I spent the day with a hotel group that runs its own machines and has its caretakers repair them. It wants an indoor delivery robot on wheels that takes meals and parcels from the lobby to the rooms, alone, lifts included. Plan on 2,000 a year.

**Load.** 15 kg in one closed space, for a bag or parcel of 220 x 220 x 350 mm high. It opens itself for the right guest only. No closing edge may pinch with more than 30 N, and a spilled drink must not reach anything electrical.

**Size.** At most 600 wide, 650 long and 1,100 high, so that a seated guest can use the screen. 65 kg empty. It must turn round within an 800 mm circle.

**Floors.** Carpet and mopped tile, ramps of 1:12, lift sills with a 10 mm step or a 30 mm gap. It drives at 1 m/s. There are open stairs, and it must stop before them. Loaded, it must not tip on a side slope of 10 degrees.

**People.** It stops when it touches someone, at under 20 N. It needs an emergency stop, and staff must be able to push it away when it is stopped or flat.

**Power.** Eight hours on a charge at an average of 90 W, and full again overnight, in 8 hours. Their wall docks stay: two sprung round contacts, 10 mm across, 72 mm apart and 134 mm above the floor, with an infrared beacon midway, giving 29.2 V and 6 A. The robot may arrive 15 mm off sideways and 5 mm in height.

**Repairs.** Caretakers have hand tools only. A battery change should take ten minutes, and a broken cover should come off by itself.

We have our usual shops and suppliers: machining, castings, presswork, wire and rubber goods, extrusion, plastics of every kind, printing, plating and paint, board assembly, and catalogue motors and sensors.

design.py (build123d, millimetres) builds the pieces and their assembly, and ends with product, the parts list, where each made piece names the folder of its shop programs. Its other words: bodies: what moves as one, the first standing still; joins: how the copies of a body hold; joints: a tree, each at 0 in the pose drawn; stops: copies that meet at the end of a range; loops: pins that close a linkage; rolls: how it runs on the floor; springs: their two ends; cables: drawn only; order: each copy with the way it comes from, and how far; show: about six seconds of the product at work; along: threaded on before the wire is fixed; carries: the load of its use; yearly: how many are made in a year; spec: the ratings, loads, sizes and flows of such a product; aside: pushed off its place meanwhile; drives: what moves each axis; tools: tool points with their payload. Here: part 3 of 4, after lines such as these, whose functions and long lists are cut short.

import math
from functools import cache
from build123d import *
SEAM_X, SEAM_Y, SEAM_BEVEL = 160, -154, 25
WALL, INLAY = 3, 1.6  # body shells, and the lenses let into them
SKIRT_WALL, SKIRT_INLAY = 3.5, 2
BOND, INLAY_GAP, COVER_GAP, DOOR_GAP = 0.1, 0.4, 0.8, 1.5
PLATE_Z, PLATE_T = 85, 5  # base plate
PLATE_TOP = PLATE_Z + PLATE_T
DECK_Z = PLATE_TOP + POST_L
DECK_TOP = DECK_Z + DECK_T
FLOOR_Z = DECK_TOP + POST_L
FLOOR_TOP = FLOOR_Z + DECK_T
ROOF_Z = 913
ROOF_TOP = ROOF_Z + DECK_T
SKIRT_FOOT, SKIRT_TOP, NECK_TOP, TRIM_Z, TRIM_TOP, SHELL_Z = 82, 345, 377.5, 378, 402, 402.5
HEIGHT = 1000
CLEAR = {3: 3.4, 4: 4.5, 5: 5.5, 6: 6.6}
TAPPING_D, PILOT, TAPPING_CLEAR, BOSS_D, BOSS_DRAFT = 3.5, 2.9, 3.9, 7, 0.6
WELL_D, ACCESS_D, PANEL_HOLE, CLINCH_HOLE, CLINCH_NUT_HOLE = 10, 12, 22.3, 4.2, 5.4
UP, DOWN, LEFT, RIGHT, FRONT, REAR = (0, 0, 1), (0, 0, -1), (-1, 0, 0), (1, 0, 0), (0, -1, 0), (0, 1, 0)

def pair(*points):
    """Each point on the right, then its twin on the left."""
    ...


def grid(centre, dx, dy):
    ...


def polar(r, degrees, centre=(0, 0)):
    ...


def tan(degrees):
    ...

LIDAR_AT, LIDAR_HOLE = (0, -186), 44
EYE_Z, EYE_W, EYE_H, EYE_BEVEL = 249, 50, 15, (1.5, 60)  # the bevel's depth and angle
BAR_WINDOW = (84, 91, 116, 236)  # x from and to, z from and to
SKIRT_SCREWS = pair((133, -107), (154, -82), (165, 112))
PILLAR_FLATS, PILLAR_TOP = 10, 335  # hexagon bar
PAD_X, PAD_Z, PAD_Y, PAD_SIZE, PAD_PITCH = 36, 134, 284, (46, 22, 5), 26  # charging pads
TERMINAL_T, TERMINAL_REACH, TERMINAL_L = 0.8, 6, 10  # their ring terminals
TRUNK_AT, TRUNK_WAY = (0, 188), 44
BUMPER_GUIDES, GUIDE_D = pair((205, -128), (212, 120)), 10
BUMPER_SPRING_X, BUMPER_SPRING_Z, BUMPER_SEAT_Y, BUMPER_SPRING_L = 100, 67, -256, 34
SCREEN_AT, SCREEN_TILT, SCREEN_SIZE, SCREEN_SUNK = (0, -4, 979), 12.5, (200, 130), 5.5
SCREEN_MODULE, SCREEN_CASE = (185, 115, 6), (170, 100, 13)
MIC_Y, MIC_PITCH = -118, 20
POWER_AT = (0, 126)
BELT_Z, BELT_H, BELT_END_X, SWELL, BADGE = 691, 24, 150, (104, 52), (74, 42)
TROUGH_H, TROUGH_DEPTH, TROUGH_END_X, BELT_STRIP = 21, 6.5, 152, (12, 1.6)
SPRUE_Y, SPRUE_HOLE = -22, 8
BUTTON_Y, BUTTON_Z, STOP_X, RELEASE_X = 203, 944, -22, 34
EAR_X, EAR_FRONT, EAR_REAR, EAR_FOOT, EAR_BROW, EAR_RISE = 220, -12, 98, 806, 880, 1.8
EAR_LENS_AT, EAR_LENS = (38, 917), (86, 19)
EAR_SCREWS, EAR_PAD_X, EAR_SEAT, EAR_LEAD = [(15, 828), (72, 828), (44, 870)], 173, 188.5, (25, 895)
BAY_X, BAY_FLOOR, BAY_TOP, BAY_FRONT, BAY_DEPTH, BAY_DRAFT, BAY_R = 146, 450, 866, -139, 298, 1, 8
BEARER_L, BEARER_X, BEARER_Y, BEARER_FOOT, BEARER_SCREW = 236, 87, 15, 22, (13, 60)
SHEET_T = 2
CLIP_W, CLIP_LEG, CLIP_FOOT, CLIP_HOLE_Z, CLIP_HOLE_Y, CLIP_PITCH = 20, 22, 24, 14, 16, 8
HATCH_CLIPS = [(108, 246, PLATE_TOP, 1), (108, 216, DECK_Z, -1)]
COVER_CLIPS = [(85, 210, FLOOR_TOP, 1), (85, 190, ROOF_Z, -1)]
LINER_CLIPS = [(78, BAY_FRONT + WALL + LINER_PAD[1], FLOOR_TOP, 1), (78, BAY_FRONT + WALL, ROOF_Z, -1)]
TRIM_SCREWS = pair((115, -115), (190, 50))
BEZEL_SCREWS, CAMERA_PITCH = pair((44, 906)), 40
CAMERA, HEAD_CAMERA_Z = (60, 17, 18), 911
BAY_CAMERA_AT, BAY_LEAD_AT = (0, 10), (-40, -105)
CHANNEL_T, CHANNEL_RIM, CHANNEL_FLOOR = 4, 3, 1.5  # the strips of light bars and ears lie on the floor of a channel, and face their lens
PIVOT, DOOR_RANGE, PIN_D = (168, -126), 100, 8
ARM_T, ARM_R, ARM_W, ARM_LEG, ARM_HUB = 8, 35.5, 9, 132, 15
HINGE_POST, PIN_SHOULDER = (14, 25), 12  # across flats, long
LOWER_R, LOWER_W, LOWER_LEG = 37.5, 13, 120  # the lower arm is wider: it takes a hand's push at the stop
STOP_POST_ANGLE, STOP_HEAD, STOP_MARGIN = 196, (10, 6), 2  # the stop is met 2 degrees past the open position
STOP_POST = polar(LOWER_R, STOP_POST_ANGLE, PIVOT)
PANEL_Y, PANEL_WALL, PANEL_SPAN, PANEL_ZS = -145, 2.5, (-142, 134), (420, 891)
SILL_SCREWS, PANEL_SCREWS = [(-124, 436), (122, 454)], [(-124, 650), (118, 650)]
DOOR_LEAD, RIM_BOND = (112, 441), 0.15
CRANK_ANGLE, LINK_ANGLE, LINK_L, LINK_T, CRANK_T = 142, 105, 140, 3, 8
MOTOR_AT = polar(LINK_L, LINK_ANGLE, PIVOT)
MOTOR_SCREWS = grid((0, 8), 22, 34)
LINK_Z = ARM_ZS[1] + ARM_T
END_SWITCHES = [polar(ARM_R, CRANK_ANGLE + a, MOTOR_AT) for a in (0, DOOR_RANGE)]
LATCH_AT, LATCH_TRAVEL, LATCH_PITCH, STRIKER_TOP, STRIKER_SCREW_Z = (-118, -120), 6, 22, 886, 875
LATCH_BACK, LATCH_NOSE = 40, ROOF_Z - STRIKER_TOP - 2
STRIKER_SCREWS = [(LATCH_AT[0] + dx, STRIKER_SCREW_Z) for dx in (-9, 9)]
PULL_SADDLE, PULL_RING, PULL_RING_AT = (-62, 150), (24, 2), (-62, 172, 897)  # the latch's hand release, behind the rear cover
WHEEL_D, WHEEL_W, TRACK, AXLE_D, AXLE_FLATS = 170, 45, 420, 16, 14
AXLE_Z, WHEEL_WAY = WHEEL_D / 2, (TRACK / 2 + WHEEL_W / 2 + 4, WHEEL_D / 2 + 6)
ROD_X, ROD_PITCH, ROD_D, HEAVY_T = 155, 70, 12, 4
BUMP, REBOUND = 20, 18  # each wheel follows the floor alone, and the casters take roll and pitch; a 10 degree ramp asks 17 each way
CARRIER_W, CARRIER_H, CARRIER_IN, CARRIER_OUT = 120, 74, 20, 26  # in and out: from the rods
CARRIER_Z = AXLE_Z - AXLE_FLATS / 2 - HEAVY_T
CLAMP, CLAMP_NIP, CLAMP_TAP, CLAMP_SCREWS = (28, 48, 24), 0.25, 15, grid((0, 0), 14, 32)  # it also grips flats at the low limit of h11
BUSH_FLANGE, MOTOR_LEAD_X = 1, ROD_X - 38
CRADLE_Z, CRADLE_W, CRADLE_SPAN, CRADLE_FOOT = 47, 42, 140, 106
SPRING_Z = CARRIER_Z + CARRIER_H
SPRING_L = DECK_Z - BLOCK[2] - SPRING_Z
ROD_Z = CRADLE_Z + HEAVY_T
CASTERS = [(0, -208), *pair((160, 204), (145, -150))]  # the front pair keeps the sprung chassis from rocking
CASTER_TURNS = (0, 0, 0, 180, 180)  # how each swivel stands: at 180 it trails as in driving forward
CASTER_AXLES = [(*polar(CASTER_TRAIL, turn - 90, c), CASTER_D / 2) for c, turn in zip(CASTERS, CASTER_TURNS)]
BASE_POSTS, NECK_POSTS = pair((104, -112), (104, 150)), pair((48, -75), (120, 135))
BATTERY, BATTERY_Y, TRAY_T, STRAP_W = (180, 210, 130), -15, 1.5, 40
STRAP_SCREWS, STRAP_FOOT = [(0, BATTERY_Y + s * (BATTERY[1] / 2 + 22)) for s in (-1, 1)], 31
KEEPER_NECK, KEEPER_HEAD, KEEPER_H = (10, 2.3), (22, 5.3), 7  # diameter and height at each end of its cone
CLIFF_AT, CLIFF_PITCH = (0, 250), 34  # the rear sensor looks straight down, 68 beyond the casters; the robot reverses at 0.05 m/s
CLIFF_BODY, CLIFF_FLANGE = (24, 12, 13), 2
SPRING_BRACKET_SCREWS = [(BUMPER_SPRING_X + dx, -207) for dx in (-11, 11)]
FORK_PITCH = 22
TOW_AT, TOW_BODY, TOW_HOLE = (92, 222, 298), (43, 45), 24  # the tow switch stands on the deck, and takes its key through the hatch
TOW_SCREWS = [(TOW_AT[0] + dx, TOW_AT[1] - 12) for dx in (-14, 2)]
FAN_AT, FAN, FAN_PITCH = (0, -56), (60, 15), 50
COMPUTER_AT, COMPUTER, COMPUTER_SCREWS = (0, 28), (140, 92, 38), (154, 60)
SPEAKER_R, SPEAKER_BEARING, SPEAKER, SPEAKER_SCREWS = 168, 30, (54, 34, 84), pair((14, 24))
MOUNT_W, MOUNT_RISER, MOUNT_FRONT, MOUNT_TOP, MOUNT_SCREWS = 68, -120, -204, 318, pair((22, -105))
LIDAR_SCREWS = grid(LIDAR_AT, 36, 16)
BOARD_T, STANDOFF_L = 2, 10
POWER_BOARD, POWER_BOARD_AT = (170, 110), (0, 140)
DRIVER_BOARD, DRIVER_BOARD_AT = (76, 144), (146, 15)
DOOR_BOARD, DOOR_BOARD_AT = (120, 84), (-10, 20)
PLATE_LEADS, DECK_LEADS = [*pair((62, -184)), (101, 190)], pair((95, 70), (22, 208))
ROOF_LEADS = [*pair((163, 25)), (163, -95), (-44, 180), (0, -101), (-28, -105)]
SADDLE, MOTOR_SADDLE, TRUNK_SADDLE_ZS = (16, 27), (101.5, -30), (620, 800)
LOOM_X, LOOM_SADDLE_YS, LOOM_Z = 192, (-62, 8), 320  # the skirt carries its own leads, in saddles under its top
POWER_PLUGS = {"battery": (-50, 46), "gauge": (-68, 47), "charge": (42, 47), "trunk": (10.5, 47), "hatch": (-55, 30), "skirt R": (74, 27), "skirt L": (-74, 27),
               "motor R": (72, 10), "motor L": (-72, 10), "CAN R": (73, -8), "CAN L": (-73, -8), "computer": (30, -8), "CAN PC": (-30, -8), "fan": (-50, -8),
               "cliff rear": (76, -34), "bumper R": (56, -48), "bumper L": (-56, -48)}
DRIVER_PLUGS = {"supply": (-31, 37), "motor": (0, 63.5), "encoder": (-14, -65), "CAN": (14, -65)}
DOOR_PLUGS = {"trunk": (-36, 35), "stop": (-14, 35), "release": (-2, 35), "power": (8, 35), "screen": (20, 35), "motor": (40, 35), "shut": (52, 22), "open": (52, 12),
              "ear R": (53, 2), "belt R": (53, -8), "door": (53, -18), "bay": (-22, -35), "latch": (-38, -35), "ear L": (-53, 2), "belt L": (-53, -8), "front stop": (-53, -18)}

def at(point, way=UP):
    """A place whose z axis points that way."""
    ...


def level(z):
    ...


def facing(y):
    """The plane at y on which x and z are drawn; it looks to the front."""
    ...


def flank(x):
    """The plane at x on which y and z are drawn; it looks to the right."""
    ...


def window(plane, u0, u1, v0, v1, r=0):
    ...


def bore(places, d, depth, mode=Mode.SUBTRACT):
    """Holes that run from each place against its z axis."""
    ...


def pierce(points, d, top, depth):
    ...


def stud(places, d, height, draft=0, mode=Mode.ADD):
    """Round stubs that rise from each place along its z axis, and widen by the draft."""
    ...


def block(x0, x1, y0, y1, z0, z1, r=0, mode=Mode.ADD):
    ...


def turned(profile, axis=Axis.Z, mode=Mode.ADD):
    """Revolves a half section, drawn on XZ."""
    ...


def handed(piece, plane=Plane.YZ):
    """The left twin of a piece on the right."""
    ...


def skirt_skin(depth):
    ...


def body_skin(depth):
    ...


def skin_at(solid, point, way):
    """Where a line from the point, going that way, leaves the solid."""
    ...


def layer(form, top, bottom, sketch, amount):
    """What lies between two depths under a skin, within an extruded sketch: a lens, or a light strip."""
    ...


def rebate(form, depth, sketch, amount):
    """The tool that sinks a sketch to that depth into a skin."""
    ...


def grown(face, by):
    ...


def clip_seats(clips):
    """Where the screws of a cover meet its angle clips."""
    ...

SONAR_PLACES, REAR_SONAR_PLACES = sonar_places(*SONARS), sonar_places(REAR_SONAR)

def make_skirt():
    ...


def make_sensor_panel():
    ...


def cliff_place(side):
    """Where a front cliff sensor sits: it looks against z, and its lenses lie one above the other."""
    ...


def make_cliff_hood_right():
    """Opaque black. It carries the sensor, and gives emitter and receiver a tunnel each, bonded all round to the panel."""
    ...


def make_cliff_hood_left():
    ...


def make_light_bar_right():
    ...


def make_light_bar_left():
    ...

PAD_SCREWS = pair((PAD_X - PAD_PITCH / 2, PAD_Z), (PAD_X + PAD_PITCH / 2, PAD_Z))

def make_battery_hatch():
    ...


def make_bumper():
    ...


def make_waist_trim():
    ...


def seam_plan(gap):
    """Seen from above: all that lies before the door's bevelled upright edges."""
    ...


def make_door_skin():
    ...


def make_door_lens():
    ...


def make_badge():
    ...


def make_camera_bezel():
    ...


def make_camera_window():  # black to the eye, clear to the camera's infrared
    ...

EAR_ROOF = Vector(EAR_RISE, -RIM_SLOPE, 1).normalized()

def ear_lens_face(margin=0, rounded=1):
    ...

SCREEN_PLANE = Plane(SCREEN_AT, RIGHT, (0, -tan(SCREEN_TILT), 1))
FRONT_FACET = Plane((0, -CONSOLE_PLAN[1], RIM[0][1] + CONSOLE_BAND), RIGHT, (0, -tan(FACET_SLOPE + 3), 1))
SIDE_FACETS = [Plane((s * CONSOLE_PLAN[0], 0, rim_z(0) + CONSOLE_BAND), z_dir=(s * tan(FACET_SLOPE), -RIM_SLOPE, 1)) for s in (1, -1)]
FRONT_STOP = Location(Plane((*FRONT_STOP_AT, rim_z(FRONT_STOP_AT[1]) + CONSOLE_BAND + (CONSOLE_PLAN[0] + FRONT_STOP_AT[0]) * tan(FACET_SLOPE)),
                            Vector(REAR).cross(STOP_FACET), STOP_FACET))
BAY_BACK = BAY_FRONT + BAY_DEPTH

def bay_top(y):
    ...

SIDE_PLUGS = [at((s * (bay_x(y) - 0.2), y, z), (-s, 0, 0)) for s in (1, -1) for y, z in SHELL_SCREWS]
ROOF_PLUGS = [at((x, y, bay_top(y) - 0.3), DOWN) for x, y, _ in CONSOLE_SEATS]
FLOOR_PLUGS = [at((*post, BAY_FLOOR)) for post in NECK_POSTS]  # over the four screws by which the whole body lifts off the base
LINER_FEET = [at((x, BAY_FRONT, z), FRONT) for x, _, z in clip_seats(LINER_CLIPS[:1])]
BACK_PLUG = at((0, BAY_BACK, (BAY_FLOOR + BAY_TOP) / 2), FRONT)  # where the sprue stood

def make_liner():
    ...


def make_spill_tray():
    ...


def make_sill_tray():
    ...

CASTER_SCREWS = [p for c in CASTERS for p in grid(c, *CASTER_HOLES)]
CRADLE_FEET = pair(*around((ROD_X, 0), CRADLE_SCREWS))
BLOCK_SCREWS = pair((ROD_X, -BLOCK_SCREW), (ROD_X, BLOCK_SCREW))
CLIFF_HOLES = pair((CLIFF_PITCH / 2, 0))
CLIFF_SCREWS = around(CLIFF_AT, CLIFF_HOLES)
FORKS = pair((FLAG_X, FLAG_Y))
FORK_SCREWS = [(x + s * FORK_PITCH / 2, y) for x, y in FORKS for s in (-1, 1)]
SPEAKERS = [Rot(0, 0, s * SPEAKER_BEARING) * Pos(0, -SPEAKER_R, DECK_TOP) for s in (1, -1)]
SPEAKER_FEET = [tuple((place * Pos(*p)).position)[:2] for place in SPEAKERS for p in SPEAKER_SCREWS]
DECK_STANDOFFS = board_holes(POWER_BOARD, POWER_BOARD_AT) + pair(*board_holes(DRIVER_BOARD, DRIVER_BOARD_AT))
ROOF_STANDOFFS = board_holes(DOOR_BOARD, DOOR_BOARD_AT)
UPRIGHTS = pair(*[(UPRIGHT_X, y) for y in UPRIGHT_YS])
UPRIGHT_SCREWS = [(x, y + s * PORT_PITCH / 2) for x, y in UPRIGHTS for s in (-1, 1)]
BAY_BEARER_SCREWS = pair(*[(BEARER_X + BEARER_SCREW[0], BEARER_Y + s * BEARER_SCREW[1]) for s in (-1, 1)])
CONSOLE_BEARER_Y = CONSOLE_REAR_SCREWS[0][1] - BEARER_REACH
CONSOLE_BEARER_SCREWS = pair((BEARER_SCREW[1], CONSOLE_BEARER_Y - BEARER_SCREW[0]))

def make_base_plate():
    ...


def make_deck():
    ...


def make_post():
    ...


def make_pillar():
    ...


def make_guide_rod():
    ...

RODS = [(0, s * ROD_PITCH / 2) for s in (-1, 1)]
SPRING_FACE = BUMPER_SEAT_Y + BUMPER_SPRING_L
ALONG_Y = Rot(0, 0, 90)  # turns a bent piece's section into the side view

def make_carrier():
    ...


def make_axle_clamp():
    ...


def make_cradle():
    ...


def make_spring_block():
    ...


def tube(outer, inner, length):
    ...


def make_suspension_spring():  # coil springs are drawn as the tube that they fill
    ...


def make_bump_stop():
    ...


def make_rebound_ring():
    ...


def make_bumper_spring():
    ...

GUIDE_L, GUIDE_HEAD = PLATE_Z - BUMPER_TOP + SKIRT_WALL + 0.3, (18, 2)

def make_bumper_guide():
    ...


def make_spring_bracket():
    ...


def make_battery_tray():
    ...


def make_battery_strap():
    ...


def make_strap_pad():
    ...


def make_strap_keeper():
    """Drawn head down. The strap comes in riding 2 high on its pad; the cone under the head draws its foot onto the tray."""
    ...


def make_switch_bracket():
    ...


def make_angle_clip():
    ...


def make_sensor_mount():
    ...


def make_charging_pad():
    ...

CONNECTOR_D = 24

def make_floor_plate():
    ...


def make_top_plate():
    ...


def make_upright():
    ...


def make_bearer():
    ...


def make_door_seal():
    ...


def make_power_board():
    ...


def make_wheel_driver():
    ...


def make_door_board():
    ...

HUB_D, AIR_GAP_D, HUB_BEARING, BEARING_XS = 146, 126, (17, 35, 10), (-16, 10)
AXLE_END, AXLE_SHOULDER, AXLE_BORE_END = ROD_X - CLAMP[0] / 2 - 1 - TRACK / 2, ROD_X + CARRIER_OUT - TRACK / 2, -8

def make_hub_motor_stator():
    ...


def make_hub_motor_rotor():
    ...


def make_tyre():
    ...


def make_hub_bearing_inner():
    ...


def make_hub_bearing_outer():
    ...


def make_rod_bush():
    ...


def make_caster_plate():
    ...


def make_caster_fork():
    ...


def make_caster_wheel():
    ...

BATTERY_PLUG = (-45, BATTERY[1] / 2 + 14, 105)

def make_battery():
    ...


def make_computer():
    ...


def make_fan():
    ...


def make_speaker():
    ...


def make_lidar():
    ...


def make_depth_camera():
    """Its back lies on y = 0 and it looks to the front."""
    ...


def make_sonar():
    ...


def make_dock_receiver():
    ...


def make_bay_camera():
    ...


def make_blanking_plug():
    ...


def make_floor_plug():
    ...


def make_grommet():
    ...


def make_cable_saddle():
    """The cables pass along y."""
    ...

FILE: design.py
def make_cliff_sensor():
    long, wide, deep = CLIFF_BODY
    with BuildPart() as p:
        block(-22, 22, -wide / 2, wide / 2, -CLIFF_FLANGE, 0, 3)
        block(-long / 2, long / 2, -wide / 2, wide / 2, -deep, -CLIFF_FLANGE, 1)
        bore([at((x, 0, -deep), DOWN) for x in (-6, 6)], 7, 1)
        pierce(CLIFF_HOLES, CLEAR[3], 0, CLIFF_FLANGE)
    return p.part


def make_bumper_sensor():
    with BuildPart() as p:
        block(-15, 15, -4, 4, -2, 0, 2)
        block(-7, 7, -4, 4, -15, -2)
        block(-2.5, 2.5, -4, 4, -15, -3.5, mode=Mode.SUBTRACT)
        pierce(pair((FORK_PITCH / 2, 0)), CLEAR[3], 0, 2)
    return p.part


def make_screen():
    wide, long = SCREEN_SIZE
    with BuildPart() as p:
        block(-wide / 2, wide / 2, -long / 2, long / 2, 0, 2, 4)
        for wide, long, deep in (SCREEN_MODULE, SCREEN_CASE):
            block(-wide / 2, wide / 2, -long / 2, long / 2, -deep, 0, 1)
    return p.part


def panel_button(profile, depth=32):
    with BuildPart() as p:
        turned([(0, -depth), (9, -depth), (9, -16), (11, -16), (11, 0), *profile])
    return p.part


def make_stop_button():
    return panel_button([(15, 0), (15, 3), (9, 4), (9, 10), (18, 10), (18, 17, 3), (0, 20)])


def make_release_button():
    return panel_button([(13, 0), (12, 2), (9.5, 2), (9.5, 1.5), (0, 1.5)])


def make_power_button():
    return panel_button([(22, 0), (21, 1), (17, 1), (17, 0.6), (0, 0.6)], 26)


def make_tow_switch():
    """Its bracket's outer face is z = 0."""
    (across, long), shoulder = TOW_BODY, -SHEET_T
    with BuildPart() as p:
        turned([(0, shoulder - long), (across / 2, shoulder - long, 2), (across / 2, shoulder), (11, shoulder), (11, 5), (9.5, 5), (9.5, 13, 1), (0, 13)])
        block(-4, 4, -1, 1, 7, 13, mode=Mode.SUBTRACT)  # keyway
    return p.part


def thin_nut(thread, flats, high):
    with BuildPart() as p:
        with BuildSketch():
            RegularPolygon(flats / 2, 6, major_radius=False)
            Circle(thread / 2, mode=Mode.SUBTRACT)
        extrude(amount=high)
    return p.part


def make_panel_nut():
    return thin_nut(22, 26, 3)


def make_waist_connector():
    with BuildPart() as p:
        turned([(0, -20), (CONNECTOR_D / 2, -20), (CONNECTOR_D / 2, 0), (15, 0), (15, 3), (11, 3), (11, 22), (8, 28), (0, 28)])
    return p.part


def make_connector_nut():
    return thin_nut(CONNECTOR_D, 29, 4)


def make_gearmotor():
    """Its face lies on z = 0, and its shaft points down."""
    with BuildPart() as p:
        block(-16, 16, -14, 32, 0, 25, 3)
        stud([at((0, 32, 13), REAR)], 24.4, 33)
        stud([at((0, 65, 13), REAR)], 21, 10)  # encoder
        stud([at((0, 0, 0), DOWN)], 14, 12)
        stud([at((0, 0, -12))], PIN_D + 0.04, 20, mode=Mode.SUBTRACT)
        stud([at((0, 0, 8))], 24.1, 8.1, mode=Mode.SUBTRACT)
        bore([at((*s, 0), DOWN) for s in MOTOR_SCREWS], 3, 7)
    return p.part


def make_gearmotor_shaft():
    end = LINK_Z - CRANK_T - 1 - ROOF_TOP
    with BuildPart() as p:
        turned([(0, end), (PIN_D / 2 - 0.5, end), (PIN_D / 2 - 0.01, end + 0.5), (PIN_D / 2 - 0.01, 8.05), (12, 8.05), (12, 16.05), (0, 16.05)])
        block(-5, -3, -4, 4, end, end + 14, mode=Mode.SUBTRACT)
    return p.part


def make_end_switch():
    with BuildPart() as p:
        turned([(0, -21), (4, -21), (4, 10), (3, 10), (3, 16), (0, 16)])
    return p.part


def make_lock_nut():
    with BuildPart() as p:
        add(thin_nut(8, 13, 4))
        turned([(0, 0), (6.5, 0), (7.9, 0.8), (7.9, 3.2), (6.5, 4), (0, 4)], mode=Mode.INTERSECT)
    return p.part


def make_latch_actuator():
    """Its motor lies behind the plunger, which a nose guides to within 2 of the striker."""
    with BuildPart() as p:
        block(-15, 15, -8, LATCH_BACK, -21, 0, 1)
        stud([Pos(0, 0, -LATCH_NOSE)], 12, LATCH_NOSE)
        pierce([(0, 0)], 6.08, 0, LATCH_NOSE)
        pierce([(0, 0)], 10.2, -5, LATCH_TRAVEL + 2)
        pierce(pair((LATCH_PITCH / 2, 0)), 3, 0, 7)
    return p.part


def make_latch_plunger():
    tip, collar = STRIKER_TOP - SHEET_T - 3 - ROOF_Z, -5 - LATCH_TRAVEL - 2
    with BuildPart() as p:
        turned([(0, tip), (1.8, tip), (3, tip + 2), (3, collar), (5, collar), (5, collar + 2), (3, collar + 2), (3, 9), (0, 9)])
    return p.part


def shoulder_screw(thread, length, d, shoulder, head, high, key):
    with BuildPart() as p:
        turned([(0, -length), (thread / 2, -length), (thread / 2, 0), (d / 2 - 0.02, 0), (d / 2 - 0.02, shoulder), (head / 2, shoulder), (head / 2, shoulder + high), (0, shoulder + high)])
        key_socket(key, shoulder + high, 0.6 * high)
    return p.part


def make_hinge_pin():
    return shoulder_screw(6, 11, PIN_D, PIN_SHOULDER, 13, 5.5, 4)


def make_link_pin():
    return shoulder_screw(4, 6, 5, 5, 9, 3, 2.5)  # link and washer are 4 thick, and float by 1

def make_strap_screw():
    with BuildPart() as p:
        turned([(0, -10), (2, -10), (2.5, -9.5), (2.5, 0), (5, 0), (5, 7.5), (10, 7.5), (10, 11.5), (0, 11.5)])
        key_socket(4, 11.5, 3)
    return p.part


def make_ring_terminal():
    with BuildPart() as p:
        stud([Pos()], 8, TERMINAL_T)
        block(-1.5, 1.5, 0, TERMINAL_REACH, 0, TERMINAL_T)
        stud([Pos(0, TERMINAL_REACH)], 3.8, TERMINAL_L)
        pierce([(0, 0)], 4.3, TERMINAL_T, TERMINAL_T)
    return p.part


def make_pull_ring():
    across, wire = PULL_RING
    with BuildPart() as p:
        Torus((across - wire) / 2, wire / 2)
    return p.part


def make_link_washer():
    return tube(10, 5.3, 1)


def make_standoff():
    return tube(CLINCH_HOLE, 3, STANDOFF_L)


def make_clinch_nut():
    with BuildPart() as p:
        turned([(2, -0.9), (CLINCH_NUT_HOLE / 2, -0.9), (CLINCH_NUT_HOLE / 2, 0), (3.95, 0), (3.95, 2), (2, 2)])
    return p.part


def make_spring_stud():
    with BuildPart() as p:
        stud([Pos()], 4, 25)
    return p.part


def slab(wide, long, thick):
    with BuildPart() as p:
        block(-wide / 2, wide / 2, -long / 2, long / 2, 0, thick, 1)
    return p.part


def make_antenna():
    return slab(16, 70, 1)


def make_microphones():
    return slab(3 * MIC_PITCH + 16, 14, 4)


def make_bay_light():
    return slab(180, 10, 3)


def light_strip(form, wall, sketch, amount):
    """The channel's rims are taped to the wall round its windows; the LEDs on its floor shine out through them."""
    with BuildPart() as p:
        add(layer(form, wall + BOND, wall + CHANNEL_T, sketch, amount))
        add(rebate(form, wall + CHANNEL_T - CHANNEL_FLOOR, grown(sketch, -CHANNEL_RIM), amount), mode=Mode.SUBTRACT)
    return p.part


def trough_strip(plane, start, end):
    """A strip that is stuck on the floor of the belt's trough."""
    (wide, thick), floor = BELT_STRIP, TROUGH_DEPTH - BOND
    return layer(body_skin, floor - thick, floor, window(plane, start, end, BELT_Z - wide / 2, BELT_Z + wide / 2), 40)


@cache
def make_belt_strip_right():
    with BuildPart() as p:
        add(trough_strip(flank(TROUGH_END_X + 0.5), -170, 230))
        extrude(seam_plan(DOOR_GAP + 0.5), 650, mode=Mode.SUBTRACT)
    return p.part


def make_belt_strip_left():
    return handed(make_belt_strip_right())


def make_door_strip():
    with BuildPart() as p:
        add(trough_strip(facing(-140), -SEAM_X, SEAM_X))
        extrude(seam_plan(-0.5), 650, mode=Mode.INTERSECT)
    return p.part


@cache
def make_bar_strip_right():
    x0, x1, z0, z1 = BAR_WINDOW
    return light_strip(skirt_skin, SKIRT_WALL, window(facing(-150), x0 - 4, x1 + 4, z0 - 4, z1 + 4), 150)


def make_bar_strip_left():
    return handed(make_bar_strip_right())


def ear_roof(depth):
    with BuildPart() as p:
        block(0, EAR_X, EAR_FRONT, EAR_REAR, EAR_BROW, HEIGHT)
        split(bisect_by=Plane((EAR_X, EAR_FRONT, EAR_BROW), z_dir=EAR_ROOF).offset(-depth), keep=Keep.BOTTOM)
    return p.part


def make_ear_strip():
    return light_strip(ear_roof, WALL, ear_lens_face(-2, 0), 40)


# ---------------------------------------------------------------- bought: screws; the origin is under the head, and the shank points to -z
BUTTON_HEADS = {3: (5.7, 1.65, 2), 4: (7.6, 2.2, 2.5), 5: (9.5, 2.75, 3), 6: (10.5, 3.3, 4)}  # ISO 7380: across, high, key
PAN_HEADS = {2.9: (5.5, 2.4), 3.5: (6.6, 2.9)}


def key_socket(key, top, depth):
    with BuildSketch(level(top)) as s:
        RegularPolygon(key / 2, 6, major_radius=False)
    extrude(s.sketch, -depth, mode=Mode.SUBTRACT)


@cache
def button_screw(d, length):
    across, high, key = BUTTON_HEADS[d]
    with BuildPart() as p:
        turned([(0, -length), (0.4 * d, -length), (d / 2, 0.1 * d - length), (d / 2, 0), (across / 2, 0), (across / 2, 0.15 * high), (0.42 * across, 0.55 * high), (0.62 * key, high), (0, high)])
        key_socket(key, high, 0.6 * high)
    return p.part


@cache
def tapping_screw(length, d=TAPPING_D):
    r, (head, high) = d / 2, PAN_HEADS[d]
    with BuildPart() as p:
        turned([(0, -length), (0.1 * d, -length), (r, 0.8 * d - length), (r, 0), (head / 2, 0), (head / 2, 0.6 * high), (0.34 * head, high), (0, high)])
        for turn in (0, 90):
            with Locations((0, 0, high)):
                Box(head / 2, 0.8, high, rotation=(0, 0, turn), mode=Mode.SUBTRACT)
    return p.part


def make_door_stop():
    (across, high), length = STOP_HEAD, ARM_T
    with BuildPart() as p:
        turned([(0, -length), (2.4, -length), (3, 0.6 - length), (3, 0), (across / 2, 0), (across / 2, high - 0.6), (across / 2 - 0.6, high), (0, high)])
        key_socket(5, high, 3.3)
    return p.part


def make_set_screw():
    with BuildPart() as p:
        turned([(0, -6), (1.5, -6), (2, -5.5), (2, 0), (0, 0)])
        key_socket(2, 0, 2.3)
    return p.part


# ---------------------------------------------------------------- where the copies sit
def on(points, z, way=UP):
    return [at((*p, z), way) for p in points]


def clip_places(clips, way):
    """Angle clips whose legs face that way in y; those that hang down are turned over."""
    return [Pos(x, y, z) * Rot(0, 0, 90 * way) * Rot(0 if up > 0 else 180, 0, 0) for x, y, z, up in pair(*clips)]


def clip_screws(clips, way):
    return [at((x + s * CLIP_PITCH / 2, y - way * CLIP_HOLE_Y, z + up * SHEET_T), (0, 0, up)) for x, y, z, up in pair(*clips) for s in (-1, 1)]


def under(plane, x, y):
    """The place for a flat thing that is stuck beneath a facet of the console, below the point x, y."""
    inner = plane.offset(-WALL - BOND)
    z = inner.origin.Z - ((x - inner.origin.X) * inner.z_dir.X + (y - inner.origin.Y) * inner.z_dir.Y) / inner.z_dir.Z
    return Location(Plane((x, y, z), Vector(REAR).cross(inner.z_dir), -inner.z_dir))


CLIP_PLACES = clip_places(HATCH_CLIPS + COVER_CLIPS, 1) + clip_places(LINER_CLIPS, -1)
SIDES = [Pos(ROD_X, 0, 0), Rot(0, 0, 180) * Pos(ROD_X, 0, 0)]  # right, left
HUBS = [side * Pos(TRACK / 2 - ROD_X, 0, AXLE_Z) for side in SIDES]
ROD_PLACES = [side * Pos(*rod) for side in SIDES for rod in RODS]
BATTERY_AT = Pos(0, BATTERY_Y, PLATE_TOP + TRAY_T)
SPRING_BRACKETS = [Pos(s * BUMPER_SPRING_X, 0, PLATE_Z) * ALONG_Y for s in (1, -1)]
BUMPER_SPRINGS = pair((BUMPER_SPRING_X, SPRING_FACE, BUMPER_SPRING_Z))
DECK_BOARD_Z, ROOF_BOARD_Z = DECK_Z + STANDOFF_L, ROOF_Z + STANDOFF_L
POWER_PLACE, DOOR_BOARD_PLACE = Pos(*POWER_BOARD_AT, DECK_BOARD_Z), Pos(*DOOR_BOARD_AT, ROOF_BOARD_Z)
DRIVER_PLACES = [Pos(*p, DECK_BOARD_Z) for p in pair(DRIVER_BOARD_AT)]
CRANK_PLACE = Pos(*MOTOR_AT, 0) * Rot(0, 0, CRANK_ANGLE)
BUTTONS = [at((x, BUTTON_Y, BUTTON_Z), REAR) for x in (STOP_X, RELEASE_X)] + [at((*POWER_AT, HEIGHT))]
SHORT_DOOR_SCREWS = [at((x, PANEL_Y, z), REAR) for x, z in PANEL_SCREWS] + [at((x, PANEL_Y + SHEET_T, z), REAR) for x, z in STRIKER_SCREWS]
SADDLES = ([Location(Plane((*p, DECK_Z - BOND), RIGHT, DOWN)) for p in pair(MOTOR_SADDLE)]
           + [Location(Plane((ROOF_LEADS[3][0], BAY_BACK + WALL + BOND, z), RIGHT, REAR)) for z in TRUNK_SADDLE_ZS]
           + [Location(Plane((*p, SKIRT_TOP - SKIRT_WALL - BOND), RIGHT, DOWN)) for y in LOOM_SADDLE_YS for p in pair((LOOM_X, y))]
           + [Location(Plane((*PULL_SADDLE, ROOF_Z - BOND), RIGHT, DOWN))])
FRONT_CLIFFS, TOW_PLACE = [cliff_place(s) for s in (1, -1)], at(TOW_AT, REAR)
TERMINALS = [Location(Plane((x, PAD_Y, z), RIGHT, FRONT)) for x, z in pair((PAD_X, PAD_Z))]
HINGE_POSTS = [Pos(*PIVOT, FLOOR_TOP) * Rot(0, 0, 45), Pos(*PIVOT, ROOF_Z - HINGE_POST[1]), Pos(*STOP_POST, FLOOR_TOP) * Rot(0, 0, STOP_POST_ANGLE - 10)]
BAY_LIGHT_Y = -122
BAY_CAMERA = at((*BAY_CAMERA_AT, bay_top(BAY_CAMERA_AT[1]) - 0.4), DOWN)
MICROPHONES, ANTENNAS = under(FRONT_FACET, 0, MIC_Y), [under(facet, s * 166, 70) for facet, s in zip(SIDE_FACETS, (1, -1))]

# ---------------------------------------------------------------- cables
BEND = 3.7  # radius, in diameters
POWER_D, PHASE_D, TRUNK_D, DATA_D, SIGNAL_D, LEAD_D, COAX_D = 4.5, 5, 6, 5, 3.5, 2.5, 1.2
TOW_TERMINAL, PHASE_Z = polar(TOW_BODY[0] / 2, 40, (0, TOW_AT[2]))
JACKET, RED, GREY, BLUE = "black rubber", "red plastic", "grey plastic", "blue plastic"


def laid(body, d, corners):
    """A run that is fast to one body: straight legs between the corners, which are rounded."""
    corners = [Vector(c) for c in corners]
    ways = [(b - a).normalized() for a, b in zip(corners, corners[1:])]
    points = [(corners[0], ways[0])]
    for corner, before, after in zip(corners[1:], ways, ways[1:]):
        half = before.get_angle(after) / 2
        back, bulge = BEND * d * tan(half), BEND * d * (1 / math.cos(math.radians(half)) - 1)
        middle = [(corner + (after - before).normalized() * bulge, (before + after).normalized())] if half > 25 else []
        points += [(corner - before * back, before), *middle, (corner + after * back, after)]
    return [[body, [round(v, 2) for v in point], [round(v, 3) for v in way]] for point, way in [*points, (corners[-1], ways[-1])]]


def cable(d, finish, *corners, start=()):
    """start is a body and the cable's run on it; from there it hangs free to the chassis."""
    return {"d": d, "finish": finish, "through": [*(laid(start[0], d, start[1]) if start else []), *laid("chassis", d, corners)]}


def socket(board, plug, z, dx=0):
    """The way down from that height into a board's socket."""
    x, y, foot = board.position + Vector(*plug)
    return [(x + dx, y, z), (x + dx, y, foot + BOARD_T)]


def power(name, z, dx=0):
    return socket(POWER_PLACE, POWER_PLUGS[name], z, dx)


def head(name, z):
    return socket(DOOR_BOARD_PLACE, DOOR_PLUGS[name], z)


def through(hole, dx, dy, *heights):
    """The upright leg in a grommet."""
    return [(hole[0] + dx, hole[1] + dy, z) for z in heights]


def out_of(place, *depths):
    """The way out of the back of a push-in part."""
    return [(place * Pos(0, 0, -depth)).position for depth in depths]


def screen(x, y, z):
    return SCREEN_PLANE.from_local_coords((x, y, z + BOND - SCREEN_SUNK))


def drive_cables(hand, side, n, s):
    board, hole, axle = DRIVER_PLACES[n], DECK_LEADS[n], s * (TRACK / 2 + AXLE_BORE_END)
    driver = lambda name, z: socket(board, DRIVER_PLUGS[name], z)
    leave = lambda y, x, z: (f"{hand} carrier", [(axle, y, AXLE_Z), (s * x, y, AXLE_Z), (s * x, y, z), (s * x, -20, z)])
    x, y, z = driver("motor", 0)[1]
    terminal = lambda out, back: [(TOW_AT[0] + out * far, TOW_AT[1] - back, PHASE_Z) for far in (TOW_TERMINAL, TOW_TERMINAL + 20)]
    # the phases pass through the tow switch; the left pair crosses behind the trunk
    to_switch = [(hole[0] + 5.3, TOW_AT[1] - SHEET_T - TOW_BODY[1], PHASE_Z)] if s > 0 else [(hole[0] - 5.3, TOW_AT[1] - 22, PHASE_Z), terminal(-1, 22)[0]]
    from_switch = terminal(1, 36) if s > 0 else [terminal(-1, 15)[0], (-110, TOW_AT[1] - 15, PHASE_Z)]
    phases = [(x, 165, PHASE_Z), (x, y + 38, PHASE_Z), (x, y + 38, z + 3), (x, y, z + 3)]  # this socket lies on its side
    loop = lambda x, y, z: [(s * x, y, 175), (s * x, y, z)]  # hangs from the saddle, with slack for the whole travel
    return [cable(PHASE_D, JACKET, *loop(102, -78, 223), *through(hole, s * 5.3, 1, 223, PHASE_Z), *to_switch, start=leave(1.8, MOTOR_LEAD_X, 128)),
            cable(PHASE_D, JACKET, *from_switch, *phases),
            cable(SIGNAL_D, GREY, *loop(97, -62, 221), *through(hole, 0, -5, 221, 281), *driver("encoder", 281), start=leave(-2.6, MOTOR_LEAD_X + 4.5, 133)),
            cable(TRUNK_D, RED, *power(f"motor {side}", 304)[::-1], *driver("supply", 304)),
            cable(SIGNAL_D, BLUE, *power(f"CAN {side}", 310)[::-1], *driver("CAN", 310))]


def sensor_cables(side, n, s):
    """The bumper's lead rises before the battery and passes over it."""
    hole, (fx, fy) = PLATE_LEADS[n], FORKS[n]
    return [cable(LEAD_D, JACKET, (fx - s * 7, fy, 75), *through(hole, 0, 0, 75, 228), *through(DECK_LEADS[n], -s * 4.5, 2, 228, 282), *power(f"bumper {side}", 282)),
            cable(SIGNAL_D, GREY, *[(SPEAKERS[n] * Pos(0, y, 40)).position for y in (SPEAKER[1] / 2, 40)], (s * 64, -60, PORT_Z), (s * 64, COMPUTER_FRONT, PORT_Z))]


def skirt_cables(side, n, s):
    """The four leads of one side run along the skirt to one plug, which is pushed in through the hatch once the skirt is on."""
    bar = skin_at(skirt_skin(SKIRT_WALL + CHANNEL_T), (s * sum(BAR_WINDOW[:2]) / 2, 0, BAR_WINDOW[3] - 6), FRONT)
    rise = lambda x, y, z: [(s * x, y, 230), (s * x, y, 270), (s * LOOM_X, -78, z)]
    loom = lambda z, dx: [(s * LOOM_X, 110, z), (s * 165, 165, z), *power(f"skirt {side}", z, s * dx)]
    flank_sonar = out_of(SONAR_PLACES[n + 2], 15, 30)
    cliff = [(FRONT_CLIFFS[n] * Pos(8, s * y, z)).position for y, z in ((0, LEAD_D / 2), (16, LEAD_D / 2))]
    return [cable(LEAD_D, JACKET, *flank_sonar, (s * LOOM_X, -16, LOOM_Z), *loom(LOOM_Z, 6)),
            cable(LEAD_D, JACKET, *out_of(SONAR_PLACES[n], 15, 28), *rise(178, -118, LOOM_Z + 4), *loom(LOOM_Z + 4, 2)),
            cable(LEAD_D, RED, bar, bar + (0, 12, 0), *rise(168, -131, LOOM_Z + 8), *loom(LOOM_Z + 8, -2)),
            cable(LEAD_D, JACKET, *cliff, *[(s * x, y, LOOM_Z + 12) for x, y in ((100, -180), (160, -134), (LOOM_X, -78))], *loom(LOOM_Z + 12, -6))]


def hatch_cable(d, finish, start, x, high, plug, dx):
    """It hangs in a loop, so that the hatch can be set aside, and climbs behind the deck's edge."""
    return cable(d, finish, *start, (x, 195, 205), (x, 236, 205), (x, 236, high), *power(plug, high, dx))


COMPUTER_FRONT, COMPUTER_REAR, PORT_Z = COMPUTER_AT[1] - COMPUTER[1] / 2, COMPUTER_AT[1] + COMPUTER[1] / 2, DECK_TOP + 22
CLIFF_HOLE, PACK_HOLE = DECK_LEADS[2:]
PACK_PLUG, DOCK_RECEIVER = (BATTERY_AT * Pos(*BATTERY_PLUG)).position, at((0, PAD_Y, PAD_Z), REAR)
DRIVE_CABLES = [*drive_cables("right", "R", 0, 1), *drive_cables("left", "L", 1, -1),
                *[cable(POWER_D, finish, PACK_PLUG + (dx, 0, 0), PACK_PLUG + (dx, 25, 0), *through(PACK_HOLE, dx, -2, PACK_PLUG.Z, 288), *power("battery", 288, dx))
                  for finish, dx in ((RED, 3.6), (JACKET, -3.6))],
                cable(SIGNAL_D, BLUE, PACK_PLUG + (-10, 0, 0), PACK_PLUG + (-10, 27, 0), *through(PACK_HOLE, -2, 4.5, PACK_PLUG.Z - 8, 296), *power("gauge", 296))]
BASE_CABLES = [
    *sensor_cables("R", 0, 1), *sensor_cables("L", 1, -1), *skirt_cables("R", 0, 1), *skirt_cables("L", 1, -1),
    *[hatch_cable(3, finish, out_of(terminal * Pos(0, TERMINAL_REACH), -TERMINAL_L, -far), x, 284, "charge", dx)
      for terminal, finish, far, x, dx in zip(TERMINALS, (RED, JACKET), (89, 100), (46, 40), (2.5, -2.5))],
    *[hatch_cable(LEAD_D, JACKET, out_of(place, long, far), -55 + dx, 304, "hatch", dx)
      for place, long, far, dx in ((REAR_SONAR_PLACES[0], 15, 42, 4), (DOCK_RECEIVER, 12, 70, 0), (REAR_SONAR_PLACES[1], 15, 66, -4))],
    cable(LEAD_D, JACKET, (12, CLIFF_AT[1], 76), (PLATE_LEADS[2][0], CLIFF_AT[1], 76), *through(PLATE_LEADS[2], 0, 0, 76, 232), *through(CLIFF_HOLE, 0, 0, 232, 298), *power("cliff rear", 298)),
    cable(LEAD_D, RED, (-FAN[0] / 2, FAN_AT[1], 255), (-76, FAN_AT[1], 255), (-76, 20, 303), *power("fan", 303)),
    cable(SIGNAL_D, GREY, (-12, LIDAR_AT[1] + 30, 328), (-12, -100, 328), (-12, -45, PORT_Z), (-12, COMPUTER_FRONT, PORT_Z)),
    cable(SIGNAL_D, JACKET, (0, MOUNT_FRONT, EYE_Z + 5), (0, -180, EYE_Z + 5), (41, -138, PORT_Z), (41, -112, PORT_Z), (24, -85, PORT_Z), (24, COMPUTER_FRONT, PORT_Z)),
    cable(POWER_D, RED, *power("computer", 290)[::-1], (10, 112, 290), (10, 92, PORT_Z), (10, COMPUTER_REAR, PORT_Z)),
    cable(SIGNAL_D, BLUE, *power("CAN PC", 290)[::-1], (-10, 112, 290), (-10, 92, PORT_Z), (-10, COMPUTER_REAR, PORT_Z)),
]
SIDE_HOLES, (DOOR_HOLE, TRUNK_HOLE, CAMERA_HOLE, LATCH_HOLE) = ROOF_LEADS[:2], ROOF_LEADS[2:]
WAIST_FOOT, WAIST_TOP = FLOOR_TOP - 20, FLOOR_TOP + 28
TRUNK_CABLES = [
    cable(TRUNK_D, JACKET, *through(TRUNK_AT, 3.5, 0, WAIST_FOOT, 340), *power("trunk", 300)),
    cable(DATA_D, BLUE, *through(TRUNK_AT, -4, 0, WAIST_FOOT, 315), (0, 125, 305), (0, 92, PORT_Z), (0, COMPUTER_REAR, PORT_Z)),
    cable(TRUNK_D, JACKET, *through(TRUNK_AT, 0, -3.5, WAIST_TOP, 470), *through(TRUNK_HOLE, 0, -3.5, 560, 965), *head("trunk", 965)),
    cable(DATA_D, BLUE, *through(TRUNK_AT, 0, 3.5, WAIST_TOP, 470), *through(TRUNK_HOLE, 0, 3.5, 560, 972), (TRUNK_HOLE[0], 105, 972), (-140, 105, 965),
          (-140, 65, 935), (-140, -15, 935), screen(-112, -15, -11.5), screen(-SCREEN_CASE[0] / 2, -15, -11.5)),
]


def light_cables(side, n, s):
    """Ear, belt and antenna of one side."""
    belt = skin_at(body_skin(TROUGH_DEPTH - BOND), (0, SPRUE_Y, BELT_Z), (s, 0, 0))
    ear = skin_at(ear_roof(WALL + CHANNEL_T), (0, EAR_LEAD[0], EAR_LENS_AT[1] - 7), RIGHT)
    antenna = ANTENNAS[n] * Pos(0, -25, 1)
    return [cable(2, RED, (s * ear.X, ear.Y, ear.Z), (s * (ear.X - 4), *EAR_LEAD), *through(SIDE_HOLES[n], 0, 0, EAR_LEAD[1], 947), *head(f"ear {side}", 947)),
            cable(LEAD_D, RED, belt, belt - (s * 16, 0, 0), *through(SIDE_HOLES[n], -s * 3, 5, BELT_Z + 60, 952), *head(f"belt {side}", 952)),
            cable(COAX_D, JACKET, antenna.position, (antenna * Pos(0, 0, 6)).position, screen(s * 120, 40, -10), screen(s * SCREEN_CASE[0] / 2, 40, -10))]


DOOR_LIGHT = skin_at(body_skin(TROUGH_DEPTH - BOND), (DOOR_LEAD[0], 0, BELT_Z + 2), FRONT)
BUTTON_BACK = BUTTON_Y - 32
HEAD_CABLES = [
    *light_cables("R", 0, 1), *light_cables("L", 1, -1),
    # the door's lead follows the lower hinge arm, and twists on the hinge's axis
    cable(2, RED, (*PIVOT, 520), (*PIVOT, 540), *through(DOOR_HOLE, 0, 0, 600, 938), *head("door", 938),
          start=("door", [DOOR_LIGHT, (DOOR_LEAD[0], -150, BELT_Z - 5), (DOOR_LEAD[0], -150.5, 660), (DOOR_LEAD[0], -156, DOOR_LEAD[1]), (DOOR_LEAD[0], -138, DOOR_LEAD[1]),
                          *[(*polar(ARM_R, turn, PIVOT), DOOR_LEAD[1]) for turn in (190, 158, LOWER_LEG)], *[(*polar(9, LOWER_LEG, PIVOT), z) for z in (DOOR_LEAD[1], 455)]])),
    # loops let the rear cover's buttons, and all that is in the console, be plugged in while these are held 100 off
    cable(SIGNAL_D, RED, (STOP_X, BUTTON_BACK, BUTTON_Z - 5), (STOP_X, 128, 932), (90, 128, 932), (90, 162, 932), (90, 162, 967), *head("stop", 967)),
    cable(LEAD_D, JACKET, (RELEASE_X, BUTTON_BACK, BUTTON_Z), (RELEASE_X, 136, 941), (82, 136, 941), (82, 160, 941), (82, 160, 963), *head("release", 963)),
    cable(SIGNAL_D, RED, *[(FRONT_STOP * Pos(out, 0, -25)).position for out in (9, 24)], (-80, -85, 940), *head("front stop", 942)),
    cable(LEAD_D, JACKET, (0, POWER_AT[1] - 9, 979), (0, 100, 979), (110, 100, 975), (110, 74, 958), *head("power", 956)),
    cable(3, RED, *head("screen", 946)[::-1], (10, 92, 940), (-115, 92, 935), (-115, 55, 935), screen(-72, 35, -32), screen(-72, 35, -13)),
    cable(SIGNAL_D, GREY, *[(MOTOR_AT[0], MOTOR_AT[1] + y, ROOF_TOP + 13) for y in (75, 92)], (80, MOTOR_AT[1] + 92, 945), *head("motor", 945)),
    *[cable(LEAD_D, JACKET, (*switch, ROOF_TOP + 16), (*switch, z), *head(name, z)) for switch, name, z in zip(END_SWITCHES, ("shut", "open"), (942, 956))],
    cable(LEAD_D, JACKET, (LATCH_AT[0] + 15, LATCH_HOLE[1] + 3, 900), *through(LATCH_HOLE, -3, 3, 900, 938), *head("latch", 938)),
    cable(1.5, "stainless steel", *[(x, y, PULL_RING_AT[2]) for x, y in ((LATCH_AT[0] - 8, LATCH_AT[1] + LATCH_BACK), (LATCH_AT[0] - 8, -60), (PULL_SADDLE[0], PULL_SADDLE[1] - 10),
                                                                          (PULL_RING_AT[0], PULL_RING_AT[1] - PULL_RING[0] / 2))]),
    cable(2, RED, *[(BAY_LEAD_AT[0], y, bay_top(BAY_LIGHT_Y) - 2) for y in (BAY_LIGHT_Y + 5, BAY_LEAD_AT[1])], (*BAY_LEAD_AT, 880), *through(LATCH_HOLE, 3, 0, 898, 938), *head("bay", 938)),
    cable(3, JACKET, (0, BAY_FRONT, HEAD_CAMERA_Z - 5), *through(CAMERA_HOLE, 0, 1, HEAD_CAMERA_Z - 5, 930), (98, -84, 924), (98, -50, 924), screen(0, -42, -32), screen(0, -42, -13)),
    cable(LEAD_D, JACKET, *out_of(BAY_CAMERA, 16, 30), *through(CAMERA_HOLE, 3.5, 5, 894, 928), (92, -80, 928), (92, -56, 928), screen(14, -46, -26), screen(14, -46, -13)),
    cable(LEAD_D, GREY, *[(MICROPHONES * Pos(24, y, 2)).position for y in (-7, -20)], screen(26, -74, -10.5), screen(26, -SCREEN_CASE[1] / 2, -10.5)),
]

if __name__ == "__main__":
    assembly = Compound(children=[
        Pos(0, 0, PLATE_Z) * make_base_plate(),  # Base plate-1
        *[Pos(*c) * make_caster_plate() for c in CASTERS],  # Caster plate
        *[Pos(*c) * Rot(0, 0, turn) * make_caster_fork() for c, turn in zip(CASTERS, CASTER_TURNS)],  # Caster fork
        *[Pos(*axle) * make_caster_wheel() for axle in CASTER_AXLES],  # Caster wheel
        *[place * button_screw(5, 8) for place in on(CASTER_SCREWS, PLATE_Z - 3, DOWN)],  # Caster screw
        # drive wheels and suspension
        *[hub * make_hub_motor_stator() for hub in HUBS],  # Hub motor stator
        *[hub * make_hub_motor_rotor() for hub in HUBS],  # Hub motor rotor
        *[hub * make_tyre() for hub in HUBS],  # Tyre
        *[hub * Pos(x, 0, 0) * make_hub_bearing_inner() for hub in HUBS for x in BEARING_XS],  # Hub bearing inner
        *[hub * Pos(x, 0, 0) * make_hub_bearing_outer() for hub in HUBS for x in BEARING_XS],  # Hub bearing outer
        *[side * Pos(0, 0, CARRIER_Z) * make_carrier() for side in SIDES],  # Carrier
        *[side * Pos(0, 0, CARRIER_Z + HEAVY_T) * make_axle_clamp() for side in SIDES],  # Axle clamp
        *[side * place * button_screw(5, 16) for side in SIDES for place in on(CLAMP_SCREWS, CARRIER_Z, DOWN)],  # Clamp screw
        *[rod * Pos(0, 0, CARRIER_Z) * make_rod_bush() for rod in ROD_PLACES],  # Lower bush
        *[rod * at((0, 0, CARRIER_Z + CARRIER_H), DOWN) * make_rod_bush() for rod in ROD_PLACES],  # Upper bush
        *[rod * Pos(0, 0, ROD_Z) * make_guide_rod() for rod in ROD_PLACES],  # Guide rod
        *[rod * Pos(0, 0, ROD_Z) * make_rebound_ring() for rod in ROD_PLACES],  # Rebound ring
        *[rod * Pos(0, 0, SPRING_Z) * make_suspension_spring() for rod in ROD_PLACES],  # Suspension spring
        *[rod * Pos(0, 0, SPRING_Z + BUSH_FLANGE + BUMP) * make_bump_stop() for rod in ROD_PLACES],  # Bump stop
        *[rod * at((0, 0, CRADLE_Z), DOWN) * button_screw(6, 16) for rod in ROD_PLACES],  # Rod screw
        *[side * Pos(0, 0, CRADLE_Z) * ALONG_Y * make_cradle() for side in SIDES],  # Cradle
        *[place * button_screw(5, 10) for place in on(CRADLE_FEET, PLATE_Z - HEAVY_T, DOWN)],  # Cradle screw
        *[side * Pos(0, 0, SPRING_Z + SPRING_L) * make_spring_block() for side in SIDES],  # Spring block
        *[place * button_screw(5, 16) for place in on(BLOCK_SCREWS, DECK_TOP)],  # Block screw
        # bumper and floor sensors
        make_bumper(),  # Bumper-1
        *[place * make_bumper_guide() for place in on(BUMPER_GUIDES, PLATE_Z - GUIDE_L - GUIDE_HEAD[1])],  # Bumper guide
        *[place * button_screw(5, 16) for place in on(BUMPER_GUIDES, PLATE_Z - GUIDE_L - GUIDE_HEAD[1], DOWN)],  # Guide screw
        *[place * make_spring_bracket() for place in SPRING_BRACKETS],  # Spring bracket
        *[at((x, y + SHEET_T, z), FRONT) * make_spring_stud() for x, y, z in BUMPER_SPRINGS],  # Spring stud
        *[at(p, FRONT) * make_bumper_spring() for p in BUMPER_SPRINGS],  # Bumper spring
        *[place * button_screw(4, 6) for place in on(pair(*SPRING_BRACKET_SCREWS), PLATE_Z - SHEET_T, DOWN)],  # Bracket screw
        *[Pos(*p, PLATE_Z) * make_bumper_sensor() for p in FORKS],  # Bumper sensor
        *[place * make_cliff_sensor() for place in [*FRONT_CLIFFS, Pos(*CLIFF_AT, PLATE_Z)]],  # Cliff sensor
        *[place * button_screw(3, 6) for place in on(FORK_SCREWS + CLIFF_SCREWS, PLATE_Z - 2, DOWN)],  # Sensor screw
        FRONT_CLIFFS[0] * make_cliff_hood_right(),  # Cliff hood right-1
        FRONT_CLIFFS[1] * make_cliff_hood_left(),  # Cliff hood left-1
        *[sensor * place * tapping_screw(9.5, 2.9) for sensor in FRONT_CLIFFS for place in on(CLIFF_HOLES, 0)],  # Hood screw
        # battery
        Pos(0, BATTERY_Y, PLATE_TOP) * make_battery_tray(),  # Battery tray-1
        BATTERY_AT * make_battery(),  # Battery-1
        BATTERY_AT * Pos(0, 0, BATTERY[2]) * make_strap_pad(),  # Strap pad-1
        BATTERY_AT * ALONG_Y * make_battery_strap(),  # Battery strap-1

        at((*STRAP_SCREWS[0], PLATE_TOP + TRAY_T + KEEPER_H), DOWN) * make_strap_keeper(),  # Strap keeper-1
        Pos(*STRAP_SCREWS[0], PLATE_TOP + TRAY_T + KEEPER_H) * button_screw(5, 16),  # Keeper screw-1
        Pos(*STRAP_SCREWS[1], PLATE_TOP + TRAY_T + SHEET_T) * make_strap_screw(),  # Strap screw-1
        # deck and its electronics
        *[place * make_post() for place in on(BASE_POSTS, PLATE_TOP) + on(NECK_POSTS, DECK_TOP)],  # Post
        *[place * button_screw(6, 16) for place in on(BASE_POSTS, PLATE_Z, DOWN) + on(BASE_POSTS, DECK_TOP) + on(NECK_POSTS, DECK_Z, DOWN) + on(NECK_POSTS, FLOOR_TOP)],  # Post screw
        Pos(0, 0, DECK_Z) * make_deck(),  # Deck-1
        *[place * make_grommet() for place in on(PLATE_LEADS, PLATE_TOP) + on(DECK_LEADS, DECK_TOP) + on(ROOF_LEADS, ROOF_TOP)],  # Grommet
        *[place * make_cable_saddle() for place in SADDLES],  # Cable saddle
        *[place * make_pillar() for place in on(SKIRT_SCREWS, DECK_TOP)],  # Pillar
        *[place * button_screw(4, 10) for place in on(SKIRT_SCREWS, DECK_Z, DOWN) + on(SKIRT_SCREWS, PILLAR_TOP + SKIRT_WALL)],  # Pillar screw
        *[place * make_standoff() for place in on(DECK_STANDOFFS, DECK_Z) + on(ROOF_STANDOFFS, ROOF_Z)],  # Standoff
        POWER_PLACE * make_power_board(),  # Power board-1
        *[place * make_wheel_driver() for place in DRIVER_PLACES],  # Wheel driver
        DOOR_BOARD_PLACE * make_door_board(),  # Door board-1
        *[place * button_screw(3, 6) for place in on(DECK_STANDOFFS, DECK_BOARD_Z + BOARD_T) + on(ROOF_STANDOFFS, ROOF_BOARD_Z + BOARD_T)],  # Board screw
        Pos(*COMPUTER_AT, DECK_TOP) * make_computer(),  # Computer-1
        Pos(*FAN_AT, DECK_TOP) * make_fan(),  # Fan-1
        *[place * button_screw(3, 20) for place in on(grid(FAN_AT, FAN_PITCH, FAN_PITCH), DECK_TOP + FAN[1])],  # Fan screw
        *[place * make_speaker() for place in SPEAKERS],  # Speaker
        *[place * button_screw(3, 6) for place in on(SPEAKER_FEET, DECK_TOP + 3)],  # Speaker screw
        Pos(0, 0, DECK_TOP) * ALONG_Y * make_sensor_mount(),  # Sensor mount-1
        *[place * button_screw(3, 6) for place in on(grid(COMPUTER_AT, *COMPUTER_SCREWS) + MOUNT_SCREWS + TOW_SCREWS, DECK_TOP + SHEET_T)],  # Deck screw
        Pos(TOW_AT[0], 0, DECK_TOP) * ALONG_Y * make_switch_bracket(),  # Switch bracket-1
        TOW_PLACE * make_tow_switch(),  # Tow switch-1
        Pos(*LIDAR_AT, MOUNT_TOP) * make_lidar(),  # Lidar-1
        *[place * button_screw(3, 6) for place in on(LIDAR_SCREWS, MOUNT_TOP - SHEET_T, DOWN)],  # Lidar screw
        Pos(0, MOUNT_FRONT, EYE_Z) * make_depth_camera(),  # Depth camera-1
        Pos(0, BAY_FRONT, HEAD_CAMERA_Z) * Rot(0, 180, 0) * make_depth_camera(),  # Depth camera-2
        *[at((s * CAMERA_PITCH / 2, y, z), REAR) * button_screw(3, 8) for y, z in ((MOUNT_FRONT + SHEET_T, EYE_Z + 4), (BAY_FRONT + WALL, HEAD_CAMERA_Z - 4)) for s in (1, -1)],  # Camera screw
        # base covers
        make_skirt(),  # Skirt-1
        make_sensor_panel(),  # Sensor panel-1
        make_light_bar_right(),  # Light bar right-1
        make_light_bar_left(),  # Light bar left-1
        make_bar_strip_right(),  # Bar strip right-1
        make_bar_strip_left(),  # Bar strip left-1
        *[place * make_sonar() for place in SONAR_PLACES + REAR_SONAR_PLACES],  # Ultrasonic sensor
        make_battery_hatch(),  # Battery hatch-1
        *[Location(Plane((s * PAD_X, PAD_Y, PAD_Z), RIGHT, REAR)) * make_charging_pad() for s in (1, -1)],  # Charging pad
        *[at((x, PAD_Y - SKIRT_WALL, z), FRONT) * button_screw(4, 8) for x, z in PAD_SCREWS],  # Pad screw
        *[place * make_ring_terminal() for place in TERMINALS],  # Ring terminal
        *[place * Pos(0, 0, TERMINAL_T) * button_screw(4, 5) for place in TERMINALS],  # Terminal screw
        DOCK_RECEIVER * make_dock_receiver(),  # Dock receiver-1
        *[place * make_angle_clip() for place in CLIP_PLACES],  # Angle clip
        *[place * at((-SHEET_T, 0, CLIP_HOLE_Z), LEFT) * make_clinch_nut() for place in CLIP_PLACES],  # Clinch nut
        *[place * button_screw(3, 6) for place in clip_screws(HATCH_CLIPS + COVER_CLIPS, 1) + clip_screws(LINER_CLIPS, -1)],  # Clip screw
        *[at((x, y + SKIRT_WALL, z), REAR) * button_screw(4, 8) for x, y, z in clip_seats(HATCH_CLIPS)],  # Hatch screw
        # upper frame and bay
        Pos(0, 0, FLOOR_Z) * make_floor_plate(),  # Floor plate-1
        make_waist_trim(),  # Waist trim-1
        *[place * button_screw(3, 6) for place in on(TRIM_SCREWS, FLOOR_Z - WALL, DOWN)],  # Trim screw
        Pos(*TRUNK_AT, FLOOR_TOP) * make_waist_connector(),  # Waist connector-1
        at((*TRUNK_AT, FLOOR_Z), DOWN) * make_connector_nut(),  # Connector nut-1
        *[Pos(x, y, FLOOR_TOP) * Rot(0, 0, 0 if x > 0 else 180) * make_upright() for x, y in UPRIGHTS],  # Upright
        *[place * button_screw(5, 16) for place in on(UPRIGHT_SCREWS, FLOOR_Z, DOWN) + on(UPRIGHT_SCREWS, ROOF_TOP)],  # Upright screw
        *[Pos(s * BEARER_X, BEARER_Y, FLOOR_TOP) * Rot(0, 0, 90 - 90 * s) * make_bearer() for s in (1, -1)],  # Bearer
        Pos(0, CONSOLE_BEARER_Y, ROOF_TOP) * Rot(0, 0, -90) * make_bearer(),  # Bearer-3
        *[place * button_screw(3, 6) for place in on(BAY_BEARER_SCREWS, FLOOR_TOP + SHEET_T) + on(CONSOLE_BEARER_SCREWS, ROOF_TOP + SHEET_T)],  # Bearer screw
        Pos(0, 0, ROOF_Z) * make_top_plate(),  # Top plate-1
        make_liner(),  # Liner-1
        *[place * button_screw(4, 16) for place in LINER_FEET],  # Liner foot screw
        *[at(seat, FRONT) * Pos(0, 0, WALL) * button_screw(4, 8) for seat in clip_seats(LINER_CLIPS[1:])],  # Liner screw
        make_sill_tray(),  # Sill tray-1
        Pos(0, BAY_FRONT + BAY_DEPTH / 2, BAY_FLOOR) * make_spill_tray(),  # Spill tray-1
        *[place * make_blanking_plug() for place in [*SIDE_PLUGS, *ROOF_PLUGS, BACK_PLUG]],  # Blanking plug
        *[place * make_floor_plug() for place in FLOOR_PLUGS],  # Floor plug
        BAY_CAMERA * make_bay_camera(),  # Bay camera-1
        Pos(0, BAY_LIGHT_Y, bay_top(BAY_LIGHT_Y) - BOND) * Rot(180 - 2 * BAY_DRAFT, 0, 0) * make_bay_light(),  # Bay light-1
        *[Location(Plane((0, BAY_FRONT - BOND, z), RIGHT, FRONT)) * make_door_seal() for z in (BAY_FLOOR - 5, BAY_TOP + 5)],  # Door seal
        make_camera_bezel(),  # Camera bezel-1
        make_camera_window(),  # Camera window-1
        *[at((x, BAY_FRONT + WALL, z), REAR) * tapping_screw(13) for x, z in BEZEL_SCREWS],  # Bezel screw
        # door and its drive
        make_door_skin(),  # Door skin-1
        make_door_lens(),  # Door lens-1
        make_badge(),  # Badge-1
        make_door_strip(),  # Door strip-1
